Our service teams drill small holes with the cordless screwdrivers they already carry, but those accept only 1/4 inch hexagon bits. We need a small drill chuck that snaps into the screwdriver's bit holder and grips ordinary round-shank drills, reamers and brushes.

1. Grip any round shank from 1 mm to 6.35 mm (1/4 inch) without changing parts.
2. Fit the holder to ISO 1173, form E 6.3: hexagon 6.29 to 6.35 mm across flats, ball groove 4.7 mm in diameter with its floor starting 9.5 mm from the end. The holder is 25 mm deep.
3. For light work, set by hand alone. Hand-tight, a 6 mm shank must hold 0.6 N m. Fully shut to fully open in 12 turns or fewer.
4. For firm work, tighten with one common hand tool that users already own. Special keys get lost. A 6 mm shank must then hold 3 N m together with a feed push of 300 N.
5. Run in both directions at up to 1,500 rpm, without letting go of the drill or coming apart.
6. Survive a user leaning on the nose with 100 N sideways.
7. At most 100 mm long when shut, 35 mm in diameter and 200 g. It hangs on the front of a light tool and must reach into corners.
8. Indoor use among metal and wood chips. Care is a wipe and a drop of oil.
9. 4,000 a year. Aim for a factory cost of 40 euros or less, with no more than 10,000 euros of one-off tooling.

# The design

**What the hand and the drill ask**

Holding 3 N m on a 6 mm shank takes 3 / 0.003 = 1,000 N of friction around it. With the 300 N feed the total is 1,044 N. At a steel-on-steel friction of 0.14, the jaws must press with about 7,500 N between them. I take 1.5 N m as a normal hand on a 30 mm ring and 3 N m as a strong one. A firm thumb on a small hex key gives about 2.2 N m.

**Jaws instead of a box of collets**

A spring collet grips well but closes by only about 1 mm, so 1 to 6.35 mm would need about six of them. Item 1 rules that out. Three jaws sliding in converging bores cover the range in one set. Their lands shut to 0.4 mm, and 12.4 mm of axial stroke opens them to 0.4 + 2 × 12.4 × tan 14° = 6.6 mm.

**How steeply the jaws converge**

A shallow slant grips harder but needs more stroke. At 8° the same opening takes 22 mm. That adds 9.6 mm to the jaws' reach in front and again to the body behind, for 106 mm in all. At 18° the grip falls to 2.9 N m with the key. At 14° the sums give 87 mm and 3.3 N m, the latter barely enough.

The jaws are 5.45 mm rods in 5.5 mm bores. A conical nut thread moves all three together, so each jaw's teeth are staggered by a third of the pitch and the jaws are three different pieces. A 1.0 mm pitch would need 12.4 turns, over the limit. At 1.25 mm it takes 9.9. The lead angle is 1.4° against a friction angle of 8°, so the setting locks itself in either direction.

**Why the nut runs on balls**

The thread's mean radius is 9.1 mm, so 1.5 N m by hand gives 1.5 / (0.0091 × tan 9.4°) = 1,000 N of total thrust. The 14° wedge, with friction in the bores and on the shank, turns that into 1,000 / (tan 22° + 0.14) = 1,840 N of grip, which holds 0.77 N m.

A plain thrust washer at 11.8 mm radius would absorb more torque than the thread and leave 0.37 N m, a miss. I use 36 loose 2 mm balls between a track on the nut and a separate hardened race. The body stays at about 30 HRC, so it can be drilled and tapped, but the balls would dent it.

**Firm tightening without a special key**

Even a strong hand's 3 N m on the sleeve holds only about 1.5 N m on the drill. Spanner flats would need two tools and would cut into a thin sleeve. Instead, a captive pinion in the cap takes an ordinary 2.5 mm hex key. Its 10 teeth drive 35 crown teeth on the nut's front rim, a ratio of 3.5.

From 2.2 N m on the key, less about 15% in the teeth, the nut receives 6.5 N m. That makes 4,300 N of thrust and 7,900 N of grip, enough for 3.3 N m. The tooth force is 2.2 / 0.0035 = 630 N on a face only 1.9 mm wide, so pinion and nut are both case-hardened 16MnCr5.

The pinion sits 31° round from one jaw. Its pilot reaches in to 8 mm from the chuck's axis, where it would foul an open jaw if the two were in line. A dog-point screw in the pilot's groove keeps it from flying out when the chuck spins.

**A cap that holds the nut and carries the pinion**

A split nut in a body groove is the usual alternative. Here a cap is needed anyway for the pinion, so a one-piece nut can be shut in behind it with 0.1 mm of float.

The cap is pressed on the body's nose, 0.04 mm tight on 15.5 mm over 6 mm of length. Taking the body as solid, the pressure is about 108 MPa and the fit holds about 34 N m. The tool and jaw bores lower that, so a hold above the 6.5 N m load isn't shown. The fit must be worked out with them before release. A second seat under the pinion takes the sideways tooth force. It is only 0.01 mm tight, because the wall between the hardened pilot hole and the nut chamber is 0.8 mm. If the cap took all the stretch, 0.01 / 15.7 × 210,000 = 134 MPa. At 0.04 mm it would be four times that.

**Why the barrel stops at 30 mm**

The 27.8 mm crown turns inside the cap's 28.2 mm skirt, and a 0.9 mm wall brings the barrel to 30 mm. Solid steel out to the permitted 35 mm would add about 49 g over the 24.5 mm of barrel and sleeve, and take the chuck to 214 g.

**Staying on the shank in reverse**

Shank and body could be one piece, but the bar would then be turned down from 27 mm to a 6.3 mm hexagon, and the hexagon needs hardening while the body does not. So the shank is separate, with a 3/8-24 UNF stub tightened to its collar. Forward running tightens it. Reverse would undo it, so a left-hand M3 screw through the body's web into the stub tightens instead.

**Cut from bar at 4,000 a year**

A powder-metal press tool for the nut, or forging dies for the body, would use up most of the tooling allowance. Every made piece is therefore cut from bar, rod or tube, and only working faces are ground.

- **Body, 42CrMo4:** turned, drilled and ground. The jaw bores come out in turned grooves, so no feather edge is left.
- **Jaws and race, 100Cr6:** hardened and ground.
- **Nut:** turned, milled, hardened and ground. Its thread is open at both ends for the cutter.
- **Sleeve, C45:** turned from tube, with 60 milled flutes for grip. A knurling roll would press on a 1.3 mm wall.
- **Cap, 16MnCr5:** its bores only narrow from the open end. Notch and pilot hole are cut in one set-up.
- **Pinion:** hobbed, with a pilot smaller than the tooth roots so that the hob runs out.
- **Shank, 42CrMo4:** turned, milled, hardened and blackened.

Balls, pinion screw and lock screw are bought.

**Order of assembly**

1. Screw the shank into the body to 15 N m, then fit the lock screw from the front.
2. Slide the greased jaws in from the rear with their tips level.
3. Lay the race on its shoulder and set the balls in grease.
4. Press the sleeve on the nut, pass both over the nose and screw them onto the jaws until the nut meets the balls.
5. Press the cap home, clocked to the jaw bores.
6. Put the pinion into mesh and fit its screw.

**Check against the brief**

1. Range: met, 0.4 to 6.5 mm with the nut's float taken off, against 1 to 6.35 mm.
2. Holder: met. The hexagon is 6.32 mm across flats (6.29 to 6.35) with 28 mm of full flat for the 25 mm depth, and the groove is 4.7 mm, its floor starting 9.5 mm from the end.
3. By hand: 0.77 N m calculated, to be tested. Turns met, 9.9.
4. With the key: 3.3 N m calculated. Torque and feed together need 1,044 N and the jaws hold about 1,110 N. The margin is thin, so this is to be tested. If the drill slips, the slant must be made shallower.
5. Both directions at 1,500 rpm: the thread locks itself and the shank is locked both ways. To be tested.
6. Side load: 100 N at the nose, 49.5 mm from the holder's mouth, gives about 185 MPa in the hexagon there. If the holder bears at its mouth and floor, the ball groove sees 4,950 × 10.5 / 25 = 2,080 N mm, about 205 MPa on its 4.7 mm diameter. Spinning reverses both, and a notch factor of 1.5 makes the larger 308 MPa. 42CrMo4 tempered to 1,100 MPa endures about 550 MPa, so the shank bears it. The screwed stub joint is to be tested.
7. Met: 87 mm of 100, 30 mm of 35 and 165 g of 200.
8. Chips: to be tested. The skirt overlaps the sleeve by 5 mm, but nothing is sealed, the nose is open around the jaws, and the pinion's teeth stand partly bare on the cone behind the nose. Cleaning inside means pressing the cap off. That is more than a wipe and a drop of oil, so if chips get in and jam it in the test, the notch and nose need a chip guard, which isn't in the model.
9. Not costed, neither the 40 euros nor the 10,000 euros of tooling. Both need quotes before release. Cutting from bar, bought balls and screws, and grinding only working faces serve the aim.

The weak spots are the modest hand-tight thrust of about 330 N a jaw, the narrow crown teeth, the thin wall behind the pilot hole and jaws that must be kept as a set. The cap's hold on the bored body, and the stress from 630 N in the teeth and that wall, must be worked out before release, and tooth strength needs a test to failure. Run-out has no target and will be measured at assembly.

design.py (build123d, millimetres) builds the pieces and their assembly, and ends with product, the parts list, where each made piece names the folder of its shop programs. Its other words: bodies: what moves as one, the first standing still; joins: how the copies of a body hold; joints: a tree, each at 0 in the pose drawn; stops: copies that meet at the end of a range; couples: gears, screws, belts and cables; order: each copy with the way it comes from, and how far; show: about six seconds of the product at work; stands: false if it is held, hung or bolted down; mounted: what a wall, door or bench holds; yearly: how many are made in a year; spec: the ratings, loads, sizes and flows of such a product; lead: screwed in along its way.

FILE: design.py
from math import acos, atan, cos, degrees, pi, radians, sin, tan

from build123d import *


# The chuck's pieces lie along z, from the nose face toward the shank; +x is jaw A, and in the cap the pinion.
BARREL_D, NOSE_D, NOSE_CHAMFER, SLEEVE_CHAMFER = 30, 20, 2.5, 0.8
CONE_FRONT, CONE_BACK, CAP_BACK, BAND_BACK, BODY_BACK = 7.5, 12.5, 24, 30.5, 37
BAND_D = 29.6
FLUTES, FLUTE_D, FLUTE_DEPTH = 60, 2.5, 0.25
ROLL = 15
EDGE, LEAD_IN = 0.3, 0.5
PLAY, END_PLAY, GAP = 0.1, 0.1, 0.2  # running fit, the nut's float and free gap
CAP_TIGHT, NUT_TIGHT = 0.04, 0.05  # press fits between ground faces
DRILL_POINT = 140

# Jaws
SLANT, JAW_OUT, TIP_R = 14, 12.5, 2.1
JAW_BORE, JAW_D, JAW_LENGTH, JAW_RELIEF = 5.5, 5.45, 37, 6
LAND_R, FLANK_ANGLE = 0.2, 120  # the lands shut to 0.4, so that they grip 0.5
STROKE = 12.4  # along the chuck's axis: opens past 6.5

# Conical right-hand buttress thread: the load flank is square to the axis, the other at 45 degrees
PITCH, BACKLASH, JAW_TEETH, NUT_TURNS = 1.25, 0.06, 16, 7
THREAD_SINK, CREST, ROOT = 1, 0.22, 0.55  # pitch cone under the jaws' backs, crest and root from it

# Nut and sleeve
NUT_FRONT, NUT_SHOULDER, NUT_BACK = 16.15, 19, 23
NUT_HUB_D, NUT_SEAT_D, CROWN_D = 21, 26, 27.8
CROWN_TEETH, CROWN_TIP, CROWN_ROOT_R, CROWN_BACKLASH = 35, 16.25, 0.5, 0.25  # face gear, contact ratio 1.5
SKIRT_BORE, SLEEVE_BORE, SLEEVE_STEP = 28.2, 27, 25.5

# Thrust bearing: loose balls in angular contact, between ground tracks on the nut and the race
BALLS, BALL_D, BALL_CIRCLE, BALL_AT = 36, 2, 23.6, 24
TRACK_R, TRACK_ARC, CONTACT_ANGLE = 1.06, 50, 70
RACE_BORE, RACE_D, RACE_BACK = 22.2, 25.6, 26.3

# Body
SPIGOT_D, CAP_SEAT_D, CAP_STOP, CAP_SEAT_BACK = 14, 15.5, 1.5, 8
REAR_SEAT_D, REAR_SEAT_FRONT = 15.7, 12  # the cap's second seat, under the pinion, takes the tooth force
REAR_TIGHT = 0.01  # that seat only locates, and so spares the hardened wall behind the pilot hole
BOSS_D, MOUNT_FACE = 16, 39
BREAK_OUTS = [(13.5, CAP_SEAT_BACK, REAR_SEAT_FRONT), (24, 29, 34)]  # grooves (d, from, to) that the jaw bores come out in
TOOL_BORE, TOOL_DEPTH, HEAD_BORE, HEAD_SEAT = 7, 15, 5.8, 19
STUB_D, STUB_PITCH, STUB_DRILL = 9.525, 25.4 / 24, 8.5  # 3/8-24 UNF chuck mount
MOUNT_DEPTH, MOUNT_DRILL_DEPTH, MOUNT_MOUTH_D = 14.7, 16.5, 10.2

# Pinion, domed flush with the barrel
PINION_AT, PINION_D, NOTCH_D, NOTCH_FLOOR = 13, 8.8, 9.2, 12
MODULE, TEETH, SHIFT, PRESSURE_ANGLE = 0.7, 10, 0.5, 20  # stub teeth
PILOT_HOLE, PILOT_D, PILOT_LENGTH = 4.5, 4.48, 4  # hardened and ground, pilot and hole alike
NECK_D, NECK_WIDTH, NECK_AT = 3.1, 1.2, 2.45
KEY_AF, KEY_DEPTH, KEY_DRILL, KEY_DRILL_DEPTH = 2.55, 3.4, 2.6, 3.8  # socket for an ISO 2936 2.5 mm key

# Pinion screw, DIN 922 M1.6: its dog lies in the pilot's neck, and it is undone from outside
SET_D, SET_PITCH, SET_LENGTH, DOG_D, DOG_LENGTH = 1.6, 0.35, 3, 1, 1
SET_HEAD_D, SET_HEAD_HEIGHT, SET_SLOT, SET_WELL_D = 2.3, 1.1, 0.25, 3

# Shank, with the hexagon and ball groove of ISO 1173 E 6.3
HEX_AF, HEX_CORNERS, HEX_LENGTH, HEX_CHAMFER = 6.32, 7.2, 29, 0.5  # the flats' limits are 6.29 and 6.35
GROOVE_D, GROOVE_R, GROOVE_FROM_END, GROOVE_LAND, GROOVE_FLANK = 4.7, 2.4, 9.5, 1, 30
COLLAR_D, COLLAR_LENGTH, COLLAR_R = 14, 6.5, 1
STUB_LENGTH, STUB_CHAMFER, RELIEF_WIDTH, RELIEF_R = 13, 0.8, 1.4, 0.6
LOCK_DEPTH, LOCK_DRILL_DEPTH, LOCK_MOUTH_D = 6, 7.5, 3.5

# Lock screw: the sizes of ISO 4762 M3, left-hand, so that running in reverse tightens it
SCREW_D, SCREW_PITCH, SCREW_LENGTH, SCREW_HOLE = 3, 0.5, 12, 3.4
HEAD_D, HEAD_HEIGHT, HEAD_SOCKET = 5.5, 3, 2.5

TAPER = tan(radians(SLANT))
CAP_FLOOR = NUT_FRONT - END_PLAY
BAND_FRONT = CAP_BACK + GAP
FLUTE_CIRCLE_R = (BAND_D + FLUTE_D) / 2 - FLUTE_DEPTH
JAW_SHOULDER = NUT_FRONT - STROKE
TOOTH_HEIGHT = ROOT + CREST + PITCH * TAPER
THREAD_START = JAW_SHOULDER + STROKE // PITCH * PITCH
SHANK_END = COLLAR_LENGTH + HEX_LENGTH
GROOVE_AT = SHANK_END - GROOVE_FROM_END
RACE_FLOOR = BALL_AT + BALL_D / 2
PINION_TURN = 3 * 360 / CROWN_TEETH  # three crown teeth on from jaw A, so that the pilot reaches down beside it
PINION_WIDTH = BARREL_D / 2 - NOTCH_FLOOR
SET_X, SET_SEAT = NOTCH_FLOOR - NECK_AT, NECK_D / 2 + GAP + DOG_LENGTH + SET_LENGTH
BASE_R = MODULE * TEETH / 2 * cos(radians(PRESSURE_ANGLE))
HALF_TOOTH = pi / 2 / TEETH + (1 + 2 * SHIFT / TEETH) * tan(radians(PRESSURE_ANGLE)) - radians(PRESSURE_ANGLE)  # on the base circle
JAW_AXIS = Pos(TIP_R - JAW_D / 2 / cos(radians(SLANT)), 0, -JAW_OUT) * Rot(0, SLANT, 0)
UP, DOWN = (Align.CENTER, Align.CENTER, Align.MIN), (Align.CENTER, Align.CENTER, Align.MAX)


def back_r(z):
    """Radius of the cone on which the jaws' round backs lie."""
    return TIP_R + (z + JAW_OUT) * TAPER


def pitch_r(z):
    return back_r(z) - THREAD_SINK


def lead_angle():
    return degrees(atan(PITCH / (2 * pi * pitch_r(NUT_FRONT))))


def point_length(d):
    return d / 2 / tan(radians(DRILL_POINT / 2))


def drilled(d, mouth, floor):
    """Half section of a drilled hole, with the drill's point."""
    return [(0, mouth), (d / 2, mouth), (d / 2, floor), (0, floor + point_length(d) * (1 if floor > mouth else -1))]


def body_outside():
    spigot, seat, journal = (SPIGOT_D - PLAY) / 2, (CAP_SEAT_D + CAP_TIGHT) / 2, (SLEEVE_BORE - PLAY) / 2
    rear_seat, neck, race_seat = (REAR_SEAT_D + REAR_TIGHT) / 2, pitch_r(RACE_FLOOR) - CREST - GAP, (RACE_BORE - GAP) / 2
    return [(spigot, 0), (spigot, CAP_STOP), (seat - GAP, CAP_STOP), (seat, CAP_STOP + LEAD_IN),
            (seat, REAR_SEAT_FRONT), (rear_seat, REAR_SEAT_FRONT + LEAD_IN), (rear_seat, RACE_FLOOR - (neck - rear_seat) / TAPER),
            (neck, RACE_FLOOR), (race_seat, RACE_FLOOR), (race_seat, RACE_BACK),
            (journal - EDGE, RACE_BACK), (journal, RACE_BACK + EDGE), (journal, BODY_BACK),
            (BOSS_D / 2, BODY_BACK + (journal - BOSS_D / 2) * TAPER),  # the rear face is a cone, square to the jaw bores
            (BOSS_D / 2, MOUNT_FACE - EDGE), (BOSS_D / 2 - EDGE, MOUNT_FACE)]


def make_body():
    with BuildPart() as body:
        with BuildSketch(Plane.XZ):
            Polygon((0, 0), *body_outside(), (0, MOUNT_FACE), align=None)
            Polygon(*drilled(STUB_DRILL, MOUNT_FACE, MOUNT_FACE - MOUNT_DRILL_DEPTH), align=None, mode=Mode.SUBTRACT)
            for d, front, back in BREAK_OUTS:
                with Locations((d / 2, front)):
                    Rectangle(JAW_BORE, back - front, align=Align.MIN, mode=Mode.SUBTRACT)
        revolve(axis=Axis.Z)
        with Locations(Plane.YX):
            Hole(TOOL_BORE / 2, TOOL_DEPTH)
            CounterBoreHole(SCREW_HOLE / 2, HEAD_BORE / 2, HEAD_SEAT)
        with Locations((0, 0, MOUNT_FACE)):
            CounterSinkHole(STUB_D / 2, MOUNT_MOUTH_D / 2, MOUNT_DEPTH, 90)
        with PolarLocations(0, 3), Locations(JAW_AXIS):
            Cylinder(JAW_BORE / 2, 2 * BODY_BACK, align=UP, mode=Mode.SUBTRACT)
    return body.part


def groove_centre(z):
    """Every groove of a jaw is curved like the nut's smallest turn."""
    return (z - NUT_FRONT) * TAPER, 0, z


def tooth_centres(number):
    """The thread of jaw 0, 1 or 2; each jaw's lies a third of a pitch further forward."""
    first = JAW_SHOULDER + PITCH - BACKLASH - number * PITCH / 3
    return [groove_centre(first + k * PITCH) for k in range(JAW_TEETH)]


def jaw(number):
    spread = tan(radians(FLANK_ANGLE / 2))
    with BuildPart() as groove:
        with BuildSketch(Plane.XZ), Locations((pitch_r(NUT_FRONT) - ROOT, 0)):
            Polygon((0, 0), (JAW_D, 0), (JAW_D, PITCH + GAP),
                    (TOOTH_HEIGHT, PITCH + GAP), (TOOTH_HEIGHT, TOOTH_HEIGHT), align=None)
        revolve(axis=Axis.Z, revolution_arc=180)
    with BuildPart() as rod:
        with Locations(JAW_AXIS * Pos(0, 0, JAW_LENGTH)):
            Cylinder(JAW_D / 2, JAW_LENGTH + JAW_D, align=DOWN)
        with BuildSketch(Plane.XY.offset(-JAW_OUT)):  # tip, gripping land and flanks
            Polygon((LAND_R, LAND_R * spread), (LAND_R, -LAND_R * spread),
                    (NOSE_D, -NOSE_D * spread), (NOSE_D, NOSE_D * spread), align=None)
        extrude(amount=JAW_OUT + BODY_BACK, mode=Mode.INTERSECT)
        with Locations(*tooth_centres(number)):
            add(groove.part, rotation=(lead_angle(), 0, -90), mode=Mode.SUBTRACT)
        with BuildSketch(Plane.XZ), Locations((pitch_r(JAW_SHOULDER) - ROOT, JAW_SHOULDER)):  # flat stop against the nut's face
            Polygon((0, 0), (JAW_D, 0), (JAW_D, JAW_D), align=None)
        revolve(axis=Axis(groove_centre(JAW_SHOULDER), (0, 0, 1)), mode=Mode.SUBTRACT)
    return rod.part


def make_jaw_a():
    return jaw(0)


def make_jaw_b():
    return jaw(1)


def make_jaw_c():
    return jaw(2)


def track(side):
    """Points on the ball track of the nut (-1) or the race (1), from its floor to its lip."""
    centre = Vector(BALL_CIRCLE / 2, BALL_AT) - Vector(side * (TRACK_R - BALL_D / 2), 0).rotate(Axis.Z, CONTACT_ANGLE)
    return [tuple(centre + Vector(0, side * TRACK_R).rotate(Axis.Z, -a))[:2] for a in range(0, TRACK_ARC + 1, 10)]


def nut_outside():
    seat, floor = (NUT_SEAT_D + NUT_TIGHT) / 2, track(-1)[0][1]
    return [(NUT_HUB_D / 2, NUT_FRONT), (NUT_HUB_D / 2 + LEAD_IN, CROWN_TIP), (CROWN_D / 2, CROWN_TIP),
            (CROWN_D / 2, NUT_SHOULDER), (seat, NUT_SHOULDER), (seat, floor - LEAD_IN), (seat - GAP, floor)]


def nut_inside():
    mouth = pitch_r(NUT_BACK) + ROOT + GAP
    return [(mouth, track(-1)[-1][1]), (mouth, NUT_BACK), *[(pitch_r(z) - CREST, z) for z in (NUT_BACK - PITCH, NUT_FRONT)]]


def crown_space():
    """A tooth space from the rim inward: (r, flank angle, z of the root arc's centre). At each r it is the rack that rolls with the pinion."""
    rows = []
    for share in (1, 0.75, 0.5, 0.25, 0):
        r = NOTCH_FLOOR + share * (CROWN_D / 2 + PLAY - NOTCH_FLOOR)
        angle = acos(BASE_R * CROWN_TEETH / TEETH / r)
        rows.append((r, angle, PINION_AT + (BASE_R * (angle + HALF_TOOTH) + CROWN_BACKLASH / 2 - CROWN_ROOT_R) / sin(angle)))
    return rows


def make_nut():
    with BuildPart() as tooth_space:
        for r, angle, z in crown_space():
            with BuildSketch(Plane.YZ.offset(r)):
                with BuildLine():
                    root = CenterArc((0, z), CROWN_ROOT_R, degrees(angle), 180 - 2 * degrees(angle))
                    half = CROWN_ROOT_R / cos(angle) + (z - NUT_FRONT) * tan(angle)
                    Polyline(root @ 1, (-half, NUT_FRONT), (half, NUT_FRONT), root @ 0)
                make_face()
        loft()
        extrude(tooth_space.faces().sort_by(Axis.X)[0], CROWN_ROOT_R)
        fillet(tooth_space.edges().group_by(Axis.X)[0].sort_by(Axis.Z)[1:], 0.9 * CROWN_ROOT_R)
    with BuildPart() as nut:
        with BuildSketch(Plane.XZ):
            with BuildLine():
                floor, *_, lip = track(-1)
                Polyline(lip, *nut_inside(), *nut_outside(), floor)
                RadiusArc(floor, lip, TRACK_R)
            make_face()
        revolve(axis=Axis.Z)
        with BuildLine():
            for z in (THREAD_START + turn * PITCH for turn in range(NUT_TURNS)):
                Helix(PITCH / cos(radians(SLANT)), PITCH, pitch_r(z), center=(0, 0, z), cone_angle=SLANT)
        with BuildSketch(Plane.XZ), Locations((pitch_r(THREAD_START) + ROOT, THREAD_START)):
            Polygon((0, 0), (-2 * ROOT, 0), (-2 * ROOT, -2 * ROOT), align=None)
        sweep(is_frenet=True, mode=Mode.SUBTRACT)
        with PolarLocations(0, CROWN_TEETH):
            add(tooth_space.part, mode=Mode.SUBTRACT)
    return nut.part


def race_section():
    floor, *_, lip = track(1)
    return [floor, (RACE_BORE / 2, floor[1]), (RACE_BORE / 2, RACE_BACK - EDGE), (RACE_BORE / 2 + EDGE, RACE_BACK),
            (RACE_D / 2, RACE_BACK), (RACE_D / 2, lip[1]), lip]


def make_race():
    with BuildPart() as race:
        with BuildSketch(Plane.XZ):
            with BuildLine():
                outline = Polyline(*race_section())
                RadiusArc(outline @ 0, outline @ 1, TRACK_R)
            make_face()
        revolve(axis=Axis.Z)
    return race.part


def sleeve_outside():
    spigot = (SKIRT_BORE - GAP) / 2
    return [(spigot - EDGE, NUT_SHOULDER), (spigot, NUT_SHOULDER + EDGE), (spigot, BAND_FRONT),
            (BAND_D / 2, BAND_FRONT), (BAND_D / 2, BAND_BACK), (BARREL_D / 2, BAND_BACK + EDGE),
            (BARREL_D / 2, BODY_BACK - SLEEVE_CHAMFER), (BARREL_D / 2 - SLEEVE_CHAMFER, BODY_BACK)]


def sleeve_inside():
    return [(SLEEVE_BORE / 2, BODY_BACK), (SLEEVE_BORE / 2, SLEEVE_STEP), (NUT_SEAT_D / 2, SLEEVE_STEP),
            (NUT_SEAT_D / 2, NUT_SHOULDER + EDGE), (NUT_SEAT_D / 2 + EDGE, NUT_SHOULDER)]


def make_sleeve():
    with BuildPart() as sleeve:
        with BuildSketch(Plane.XZ):
            Polygon(*sleeve_outside(), *sleeve_inside(), align=None)
        revolve(axis=Axis.Z)
        with BuildSketch(Plane.XY.offset(BAND_FRONT)), PolarLocations(FLUTE_CIRCLE_R, FLUTES):
            Circle(FLUTE_D / 2)
        extrude(amount=BAND_BACK - BAND_FRONT, mode=Mode.SUBTRACT)
    return sleeve.part


def cap_outside():
    return [(NOSE_D / 2 - NOSE_CHAMFER, 0), (NOSE_D / 2, NOSE_CHAMFER), (NOSE_D / 2, CONE_FRONT),
            (BARREL_D / 2, CONE_BACK), (BARREL_D / 2, CAP_BACK - EDGE), (BARREL_D / 2 - EDGE, CAP_BACK)]


def cap_inside():
    seat, rear_seat = CAP_SEAT_D / 2, REAR_SEAT_D / 2
    return [(SKIRT_BORE / 2, CAP_BACK), (SKIRT_BORE / 2, CAP_FLOOR), (rear_seat, CAP_FLOOR), (rear_seat, CAP_SEAT_BACK + LEAD_IN),
            (seat, CAP_SEAT_BACK), (seat, CAP_STOP), (SPIGOT_D / 2, CAP_STOP), (SPIGOT_D / 2, 0)]


def make_cap():
    with BuildPart() as cap:
        with BuildSketch(Plane.XZ):
            Polygon(*cap_outside(), *cap_inside(), align=None)
        revolve(axis=Axis.Z)
        with Locations(Pos(BARREL_D / 2, 0, PINION_AT) * Rot(0, 90, 0)):
            CounterBoreHole(PILOT_HOLE / 2, NOTCH_D / 2, BARREL_D / 2 - NOTCH_FLOOR, BARREL_D / 2)
        with Locations(Pos(SET_X, BARREL_D / 2, PINION_AT) * Rot(-90, 0, 0)):
            CounterBoreHole(SET_D / 2, SET_WELL_D / 2, BARREL_D / 2 - SET_SEAT, BARREL_D / 2)
        with PolarLocations(0, 3, -PINION_TURN), Locations(JAW_AXIS):
            Cylinder(JAW_RELIEF / 2, JAW_LENGTH, align=UP, mode=Mode.SUBTRACT)
    return cap.part


def make_pinion():
    tip, root, half = PINION_D / 2, (TEETH / 2 + SHIFT - 1.25) * MODULE, pi / TEETH - HALF_TOOTH
    radii = [BASE_R + (tip + PLAY - BASE_R) * (k / 5) ** 2 for k in range(6)]
    involute = [Vector(r, 0).rotate(Axis.Z, degrees(half + tan(acos(BASE_R / r)) - acos(BASE_R / r))) for r in radii]
    with BuildSketch() as tooth_space:
        with BuildLine():
            TangentArc((root, 0), involute[0], tangent=(0, 1))
            Spline(*involute)
            Line(involute[-1], (PINION_D, 0))
            mirror(about=Plane.XZ)
        make_face()
    with BuildPart() as pinion:
        with BuildSketch():
            Circle(tip)
            with PolarLocations(0, TEETH, 180 / TEETH):
                add(tooth_space.sketch, mode=Mode.SUBTRACT)
        extrude(amount=PINION_WIDTH + GAP)
        with Locations((0, 0, -NOTCH_FLOOR)):
            Sphere(BARREL_D / 2, rotation=(0, 90, 0), mode=Mode.INTERSECT)
        Cylinder(PILOT_D / 2, PILOT_LENGTH, align=DOWN)
        with BuildSketch(Plane.XZ):  # neck for the screw's dog, hole for the socket
            with Locations((NECK_D / 2, -NECK_AT)):
                Rectangle(PILOT_D, NECK_WIDTH, align=(Align.MIN, Align.CENTER))
            Polygon(*drilled(KEY_DRILL, PINION_WIDTH, PINION_WIDTH - KEY_DRILL_DEPTH), align=None)
        revolve(axis=Axis.Z, mode=Mode.SUBTRACT)
        with BuildSketch(Plane.XY.offset(PINION_WIDTH)):
            RegularPolygon(KEY_AF / 2, 6, major_radius=False)
        extrude(amount=-KEY_DEPTH, mode=Mode.SUBTRACT)
    return pinion.part


def stub_outside():
    core = STUB_D / 2 - STUB_CHAMFER
    return [(core, -STUB_LENGTH), (STUB_D / 2, STUB_CHAMFER - STUB_LENGTH),
            (STUB_D / 2, -RELIEF_WIDTH - STUB_CHAMFER), (core, -RELIEF_WIDTH), (core, 0)]


def make_shank():
    corner, neck, flank = HEX_CORNERS / 2, GROOVE_D / 2, radians(GROOVE_FLANK)
    blend, slope = GROOVE_R * tan(flank / 2), (corner - neck) / tan(flank)
    front, back = GROOVE_AT - GROOVE_LAND - blend, GROOVE_AT + blend
    with BuildPart() as flat:
        with BuildSketch(Plane.XZ), Locations((HEX_AF / 2, COLLAR_LENGTH)):
            RectangleRounded(COLLAR_D, 2 * HEX_LENGTH, COLLAR_R, align=Align.MIN)
        extrude(amount=HEX_AF, both=True)
    with BuildPart() as shank:
        with BuildSketch(Plane.XZ) as outline:
            Polygon((0, -STUB_LENGTH), *stub_outside(), (COLLAR_D / 2, 0), (COLLAR_D / 2, COLLAR_LENGTH), (corner, COLLAR_LENGTH),
                    (corner, front - slope), (neck, front), (neck, back), (corner, back + slope),
                    (corner, SHANK_END - HEX_CHAMFER), (corner - HEX_CHAMFER, SHANK_END), (0, SHANK_END), align=None)
            fillet(outline.vertices().filter_by_position(Axis.Y, COLLAR_LENGTH - GAP, COLLAR_LENGTH + GAP), COLLAR_R)
            fillet(outline.vertices().sort_by_distance((neck, GROOVE_AT))[:2], GROOVE_R)
            fillet(outline.vertices().sort_by_distance((0, 0))[0], RELIEF_R)
            Polygon(*drilled(SCREW_D - SCREW_PITCH, -STUB_LENGTH, LOCK_DRILL_DEPTH - STUB_LENGTH), align=None, mode=Mode.SUBTRACT)
        revolve(axis=Axis.Z)
        with Locations(Plane.YX.offset(STUB_LENGTH)):
            CounterSinkHole(SCREW_D / 2, LOCK_MOUTH_D / 2, LOCK_DEPTH, 90)
        with PolarLocations(0, 6, 30):
            add(flat.part, mode=Mode.SUBTRACT)
    return shank.part


def make_ball():
    with BuildPart() as ball:
        Sphere(BALL_D / 2)
    return ball.part


def make_pinion_screw():
    with BuildPart() as screw:
        Cylinder(SET_HEAD_D / 2, SET_HEAD_HEIGHT, align=UP)
        Cylinder(SET_D / 2, SET_LENGTH, align=DOWN)
        Cylinder(DOG_D / 2, SET_LENGTH + DOG_LENGTH, align=DOWN)
        with Locations((0, 0, SET_HEAD_HEIGHT)):
            Box(SET_WELL_D, SET_SLOT, SET_HEAD_HEIGHT, mode=Mode.SUBTRACT)
    return screw.part


def make_lock_screw():
    with BuildPart() as screw:
        Cylinder(HEAD_D / 2, HEAD_HEIGHT, align=UP)
        Cylinder(SCREW_D / 2, SCREW_LENGTH, align=DOWN)
        with BuildSketch(Plane.XY.offset(HEAD_HEIGHT)):
            RegularPolygon(HEAD_SOCKET / 2, 6, major_radius=False)
        extrude(amount=-HEAD_HEIGHT / 2, mode=Mode.SUBTRACT)
    return screw.part


CHUCK = Pos(0, 0, BARREL_D / 2) * Rot(-ROLL, 0, 0) * Plane((0, 0, 0), x_dir=(0, -1, 0), z_dir=(1, 0, 0)).location
JAWS = {letter: CHUCK * Rot(0, 0, -120 * number) for number, letter in enumerate("ABC")}
CAP = CHUCK * Rot(0, 0, PINION_TURN)
PINION = CAP * Pos(NOTCH_FLOOR, 0, PINION_AT) * Rot(0, 90, 0)
PINION_SCREW = CAP * Pos(SET_X, SET_SEAT, PINION_AT) * Rot(-90, 0, 0)

if __name__ == "__main__":
    assembly = Compound(children=[
        CHUCK * make_body(),  # Body-1
        JAWS["A"] * make_jaw_a(),  # Jaw A-1
        JAWS["B"] * make_jaw_b(),  # Jaw B-1
        JAWS["C"] * make_jaw_c(),  # Jaw C-1
        CHUCK * make_race(),  # Race-1
        *[CHUCK * Pos(0, 0, BALL_AT) * place * make_ball() for place in PolarLocations(BALL_CIRCLE / 2, BALLS)],  # Ball
        CHUCK * make_nut(),  # Nut-1
        CHUCK * make_sleeve(),  # Sleeve-1
        CAP * make_cap(),  # Cap-1
        PINION * make_pinion(),  # Pinion-1
        PINION_SCREW * make_pinion_screw(),  # Pinion screw-1
        CAP * Pos(0, 0, MOUNT_FACE) * make_shank(),  # Shank-1
        CHUCK * Pos(0, 0, HEAD_SEAT) * Rot(180, 0, 0) * make_lock_screw(),  # Lock screw-1
    ])

BORES = {letter: Plane(place * JAW_AXIS) for letter, place in JAWS.items()}
FRONT, REAR = [-1, 0, 0], [1, 0, 0]
JAW_TRAVEL = STROKE / cos(radians(SLANT))
SLEEVE_OPEN = 360 * STROKE / PITCH
KEY_OPEN = SLEEVE_OPEN * CROWN_TEETH / TEETH

product = {
    "name": "Three-jaw drill chuck on a 1/4 inch hex shank",
    "yearly": 4000,
    "pieces": {  # the body is cut from bar as sold, tempered to about 30 HRC
        "Body": {"folder": "body", "material": "alloy steel 42CrMo4", "finish": "steel", "threads": [
            {"male": False, "d": STUB_D, "pitch": STUB_PITCH, "from": [0, 0, MOUNT_FACE], "to": [0, 0, MOUNT_FACE - MOUNT_DEPTH]}]},
        # the jaws are bright from grinding and tumbling, not buffed
        **{f"Jaw {n}": {"folder": f"jaw_{n.lower()}", "material": "bearing steel 100Cr6", "finish": "polished steel"} for n in JAWS},
        "Nut": {"folder": "nut", "material": "case-hardening steel 16MnCr5", "finish": "steel"},
        "Race": {"folder": "race", "material": "bearing steel 100Cr6", "finish": "steel"},
        "Sleeve": {"folder": "sleeve", "material": "steel C45", "finish": "satin steel"},
        "Cap": {"folder": "cap", "material": "case-hardening steel 16MnCr5", "finish": "satin steel", "threads": [
            {"male": False, "d": SET_D, "pitch": SET_PITCH, "from": [SET_X, SET_SEAT, PINION_AT], "to": [SET_X, PILOT_HOLE / 2, PINION_AT]}]},
        "Pinion": {"folder": "pinion", "material": "case-hardening steel 16MnCr5", "finish": "steel"},
        "Shank": {"folder": "shank", "material": "alloy steel 42CrMo4", "finish": "blackened steel", "threads": [
            {"male": True, "d": STUB_D, "pitch": STUB_PITCH, "from": [0, 0, -STUB_LENGTH], "to": [0, 0, -RELIEF_WIDTH - STUB_CHAMFER]},
            {"male": False, "d": SCREW_D, "pitch": SCREW_PITCH, "left": True, "from": [0, 0, -STUB_LENGTH], "to": [0, 0, LOCK_DEPTH - STUB_LENGTH]}]},
        "Ball": {"bought": f"BALL {BALL_D}"},
        "Pinion screw": {"bought": f"dog-point screw DIN 922 M{SET_D}x{SET_LENGTH}x{DOG_LENGTH}", "material": "steel", "finish": "blackened steel",
                         "threads": [{"male": True, "d": SET_D, "pitch": SET_PITCH, "from": [0, 0, 0], "to": [0, 0, -SET_LENGTH]}]},
        "Lock screw": {"bought": f"left-hand socket cap screw M{SCREW_D}x{SCREW_LENGTH}, class 12.9, with a locking patch",
                       "material": "steel", "finish": "blackened steel",
                       "threads": [{"male": True, "d": SCREW_D, "pitch": SCREW_PITCH, "left": True, "from": [0, 0, 0], "to": [0, 0, -SCREW_LENGTH]}]},
    },
    "bodies": {"body": ["Body-1"], "sleeve": ["Nut-1", "Sleeve-1"], "pinion": ["Pinion-1"], **{f"jaw {n}": [f"Jaw {n}-1"] for n in JAWS}},
    "joins": [["Cap-1", "Body-1", "press"], ["Sleeve-1", "Nut-1", "press"]],
    "joints": [
        {"name": "key", "type": "hinge", "on": "body", "moves": "pinion", "at": PINION.position, "axis": Plane(PINION).z_dir, "range": [0, KEY_OPEN]},
        {"name": "sleeve", "type": "hinge", "on": "body", "moves": "sleeve", "at": CHUCK.position, "axis": FRONT, "range": [0, SLEEVE_OPEN]},
        *[{"name": f"jaw {n}", "type": "slide", "on": "body", "moves": f"jaw {n}", "at": bore.origin, "axis": bore.z_dir, "range": [0, JAW_TRAVEL]}
          for n, bore in BORES.items()],
    ],
    "couples": [
        # either one drives: the hand spins the sleeve and the pinion idles, then the key tightens
        {"follows": "sleeve", "drive": "key", "ratio": TEETH / CROWN_TEETH, "between": ["Nut-1", "Pinion-1"]},
        # the thread locks itself, and so keeps the grip
        *[{"follows": f"jaw {n}", "drive": "sleeve", "ratio": JAW_TRAVEL / SLEEVE_OPEN, "between": [f"Jaw {n}-1", "Nut-1"]} for n in JAWS],
    ],
    "stops": [*[{"joint": f"jaw {n}", "at": 0, "between": [f"Jaw {n}-1", f"Jaw {beside}-1"]} for n, beside in ("AB", "BC", "CA")],
              *[{"joint": f"jaw {n}", "at": JAW_TRAVEL, "between": [f"Jaw {n}-1", "Nut-1"]} for n in JAWS]],
    "order": [
        {"put": ["Body-1"]},
        {"put": ["Shank-1"], "from": REAR, "travel": 15},  # tightened to 15 N m
        {"put": ["Lock screw-1"], "from": FRONT, "travel": 35},
        *[{"put": [f"Jaw {n}-1"], "from": bore.z_dir, "travel": 55} for n, bore in BORES.items()],
        {"put": ["Race-1"], "from": FRONT, "travel": 45},
        # lithium EP grease holds the balls in the track, and goes on the thread, the crown and the pilot
        *[{"put": [f"Ball-{k}" for k in range(first, BALLS + 1, 2)], "from": FRONT, "travel": 45} for first in (1, 2)],
        {"group": "nut", "steps": [{"put": ["Nut-1"]}, {"put": ["Sleeve-1"], "from": REAR, "travel": 10}]},
        {"put": ["@nut"], "from": FRONT, "travel": 52, "lead": PITCH, "at": CHUCK.position},  # slid on, and screwed only the last turns
        # the cap comes off again, for cleaning, when the sleeve's rim is supported and the body is pressed out rearward
        {"put": ["Cap-1"], "from": FRONT, "travel": 40},  # the press tool clocks it by its notch, and the body by its jaw bores
        {"put": ["Pinion-1"], "from": Plane(PINION).z_dir, "travel": 10},
        {"put": ["Pinion screw-1"], "from": Plane(PINION_SCREW).z_dir, "travel": 15},
    ],
    "show": [{"move": {"key": 360}, "seconds": 1}, {"move": {"key": KEY_OPEN}, "seconds": 2.5},
             {"move": {"key": 360}, "seconds": 2.5}, {"move": {"key": 0}, "seconds": 1}],
    "stands": False,
    "mounted": ["Shank-1"],  # in a driver's bit holder, which spins the whole chuck
    "spec": {
        # the user's own hex key turns the pinion, and the thrust is that of each jaw
        "work": [{"drive": "key", "by": "hand", "out": "jaw A", "travel": 12.3, "newtons": 600}],
        "loads": [{"joint": "sleeve", "newton_metres": 3},  # a hand's full grip
                  {"joint": "key", "newton_metres": 2.2},  # a firm thumb: nearly three times what the rated thrust needs; the key bears 3.8
                  {"on": "Body-1", "newtons": 300, "way": REAR},  # feed on the drill
                  {"on": "Cap-1", "newtons": 100, "way": [0, 0, -1]}],  # leaning on the nose
        "size": [JAW_OUT + MOUNT_FACE + SHANK_END, None, BARREL_D], "grams": 165,
    },
}
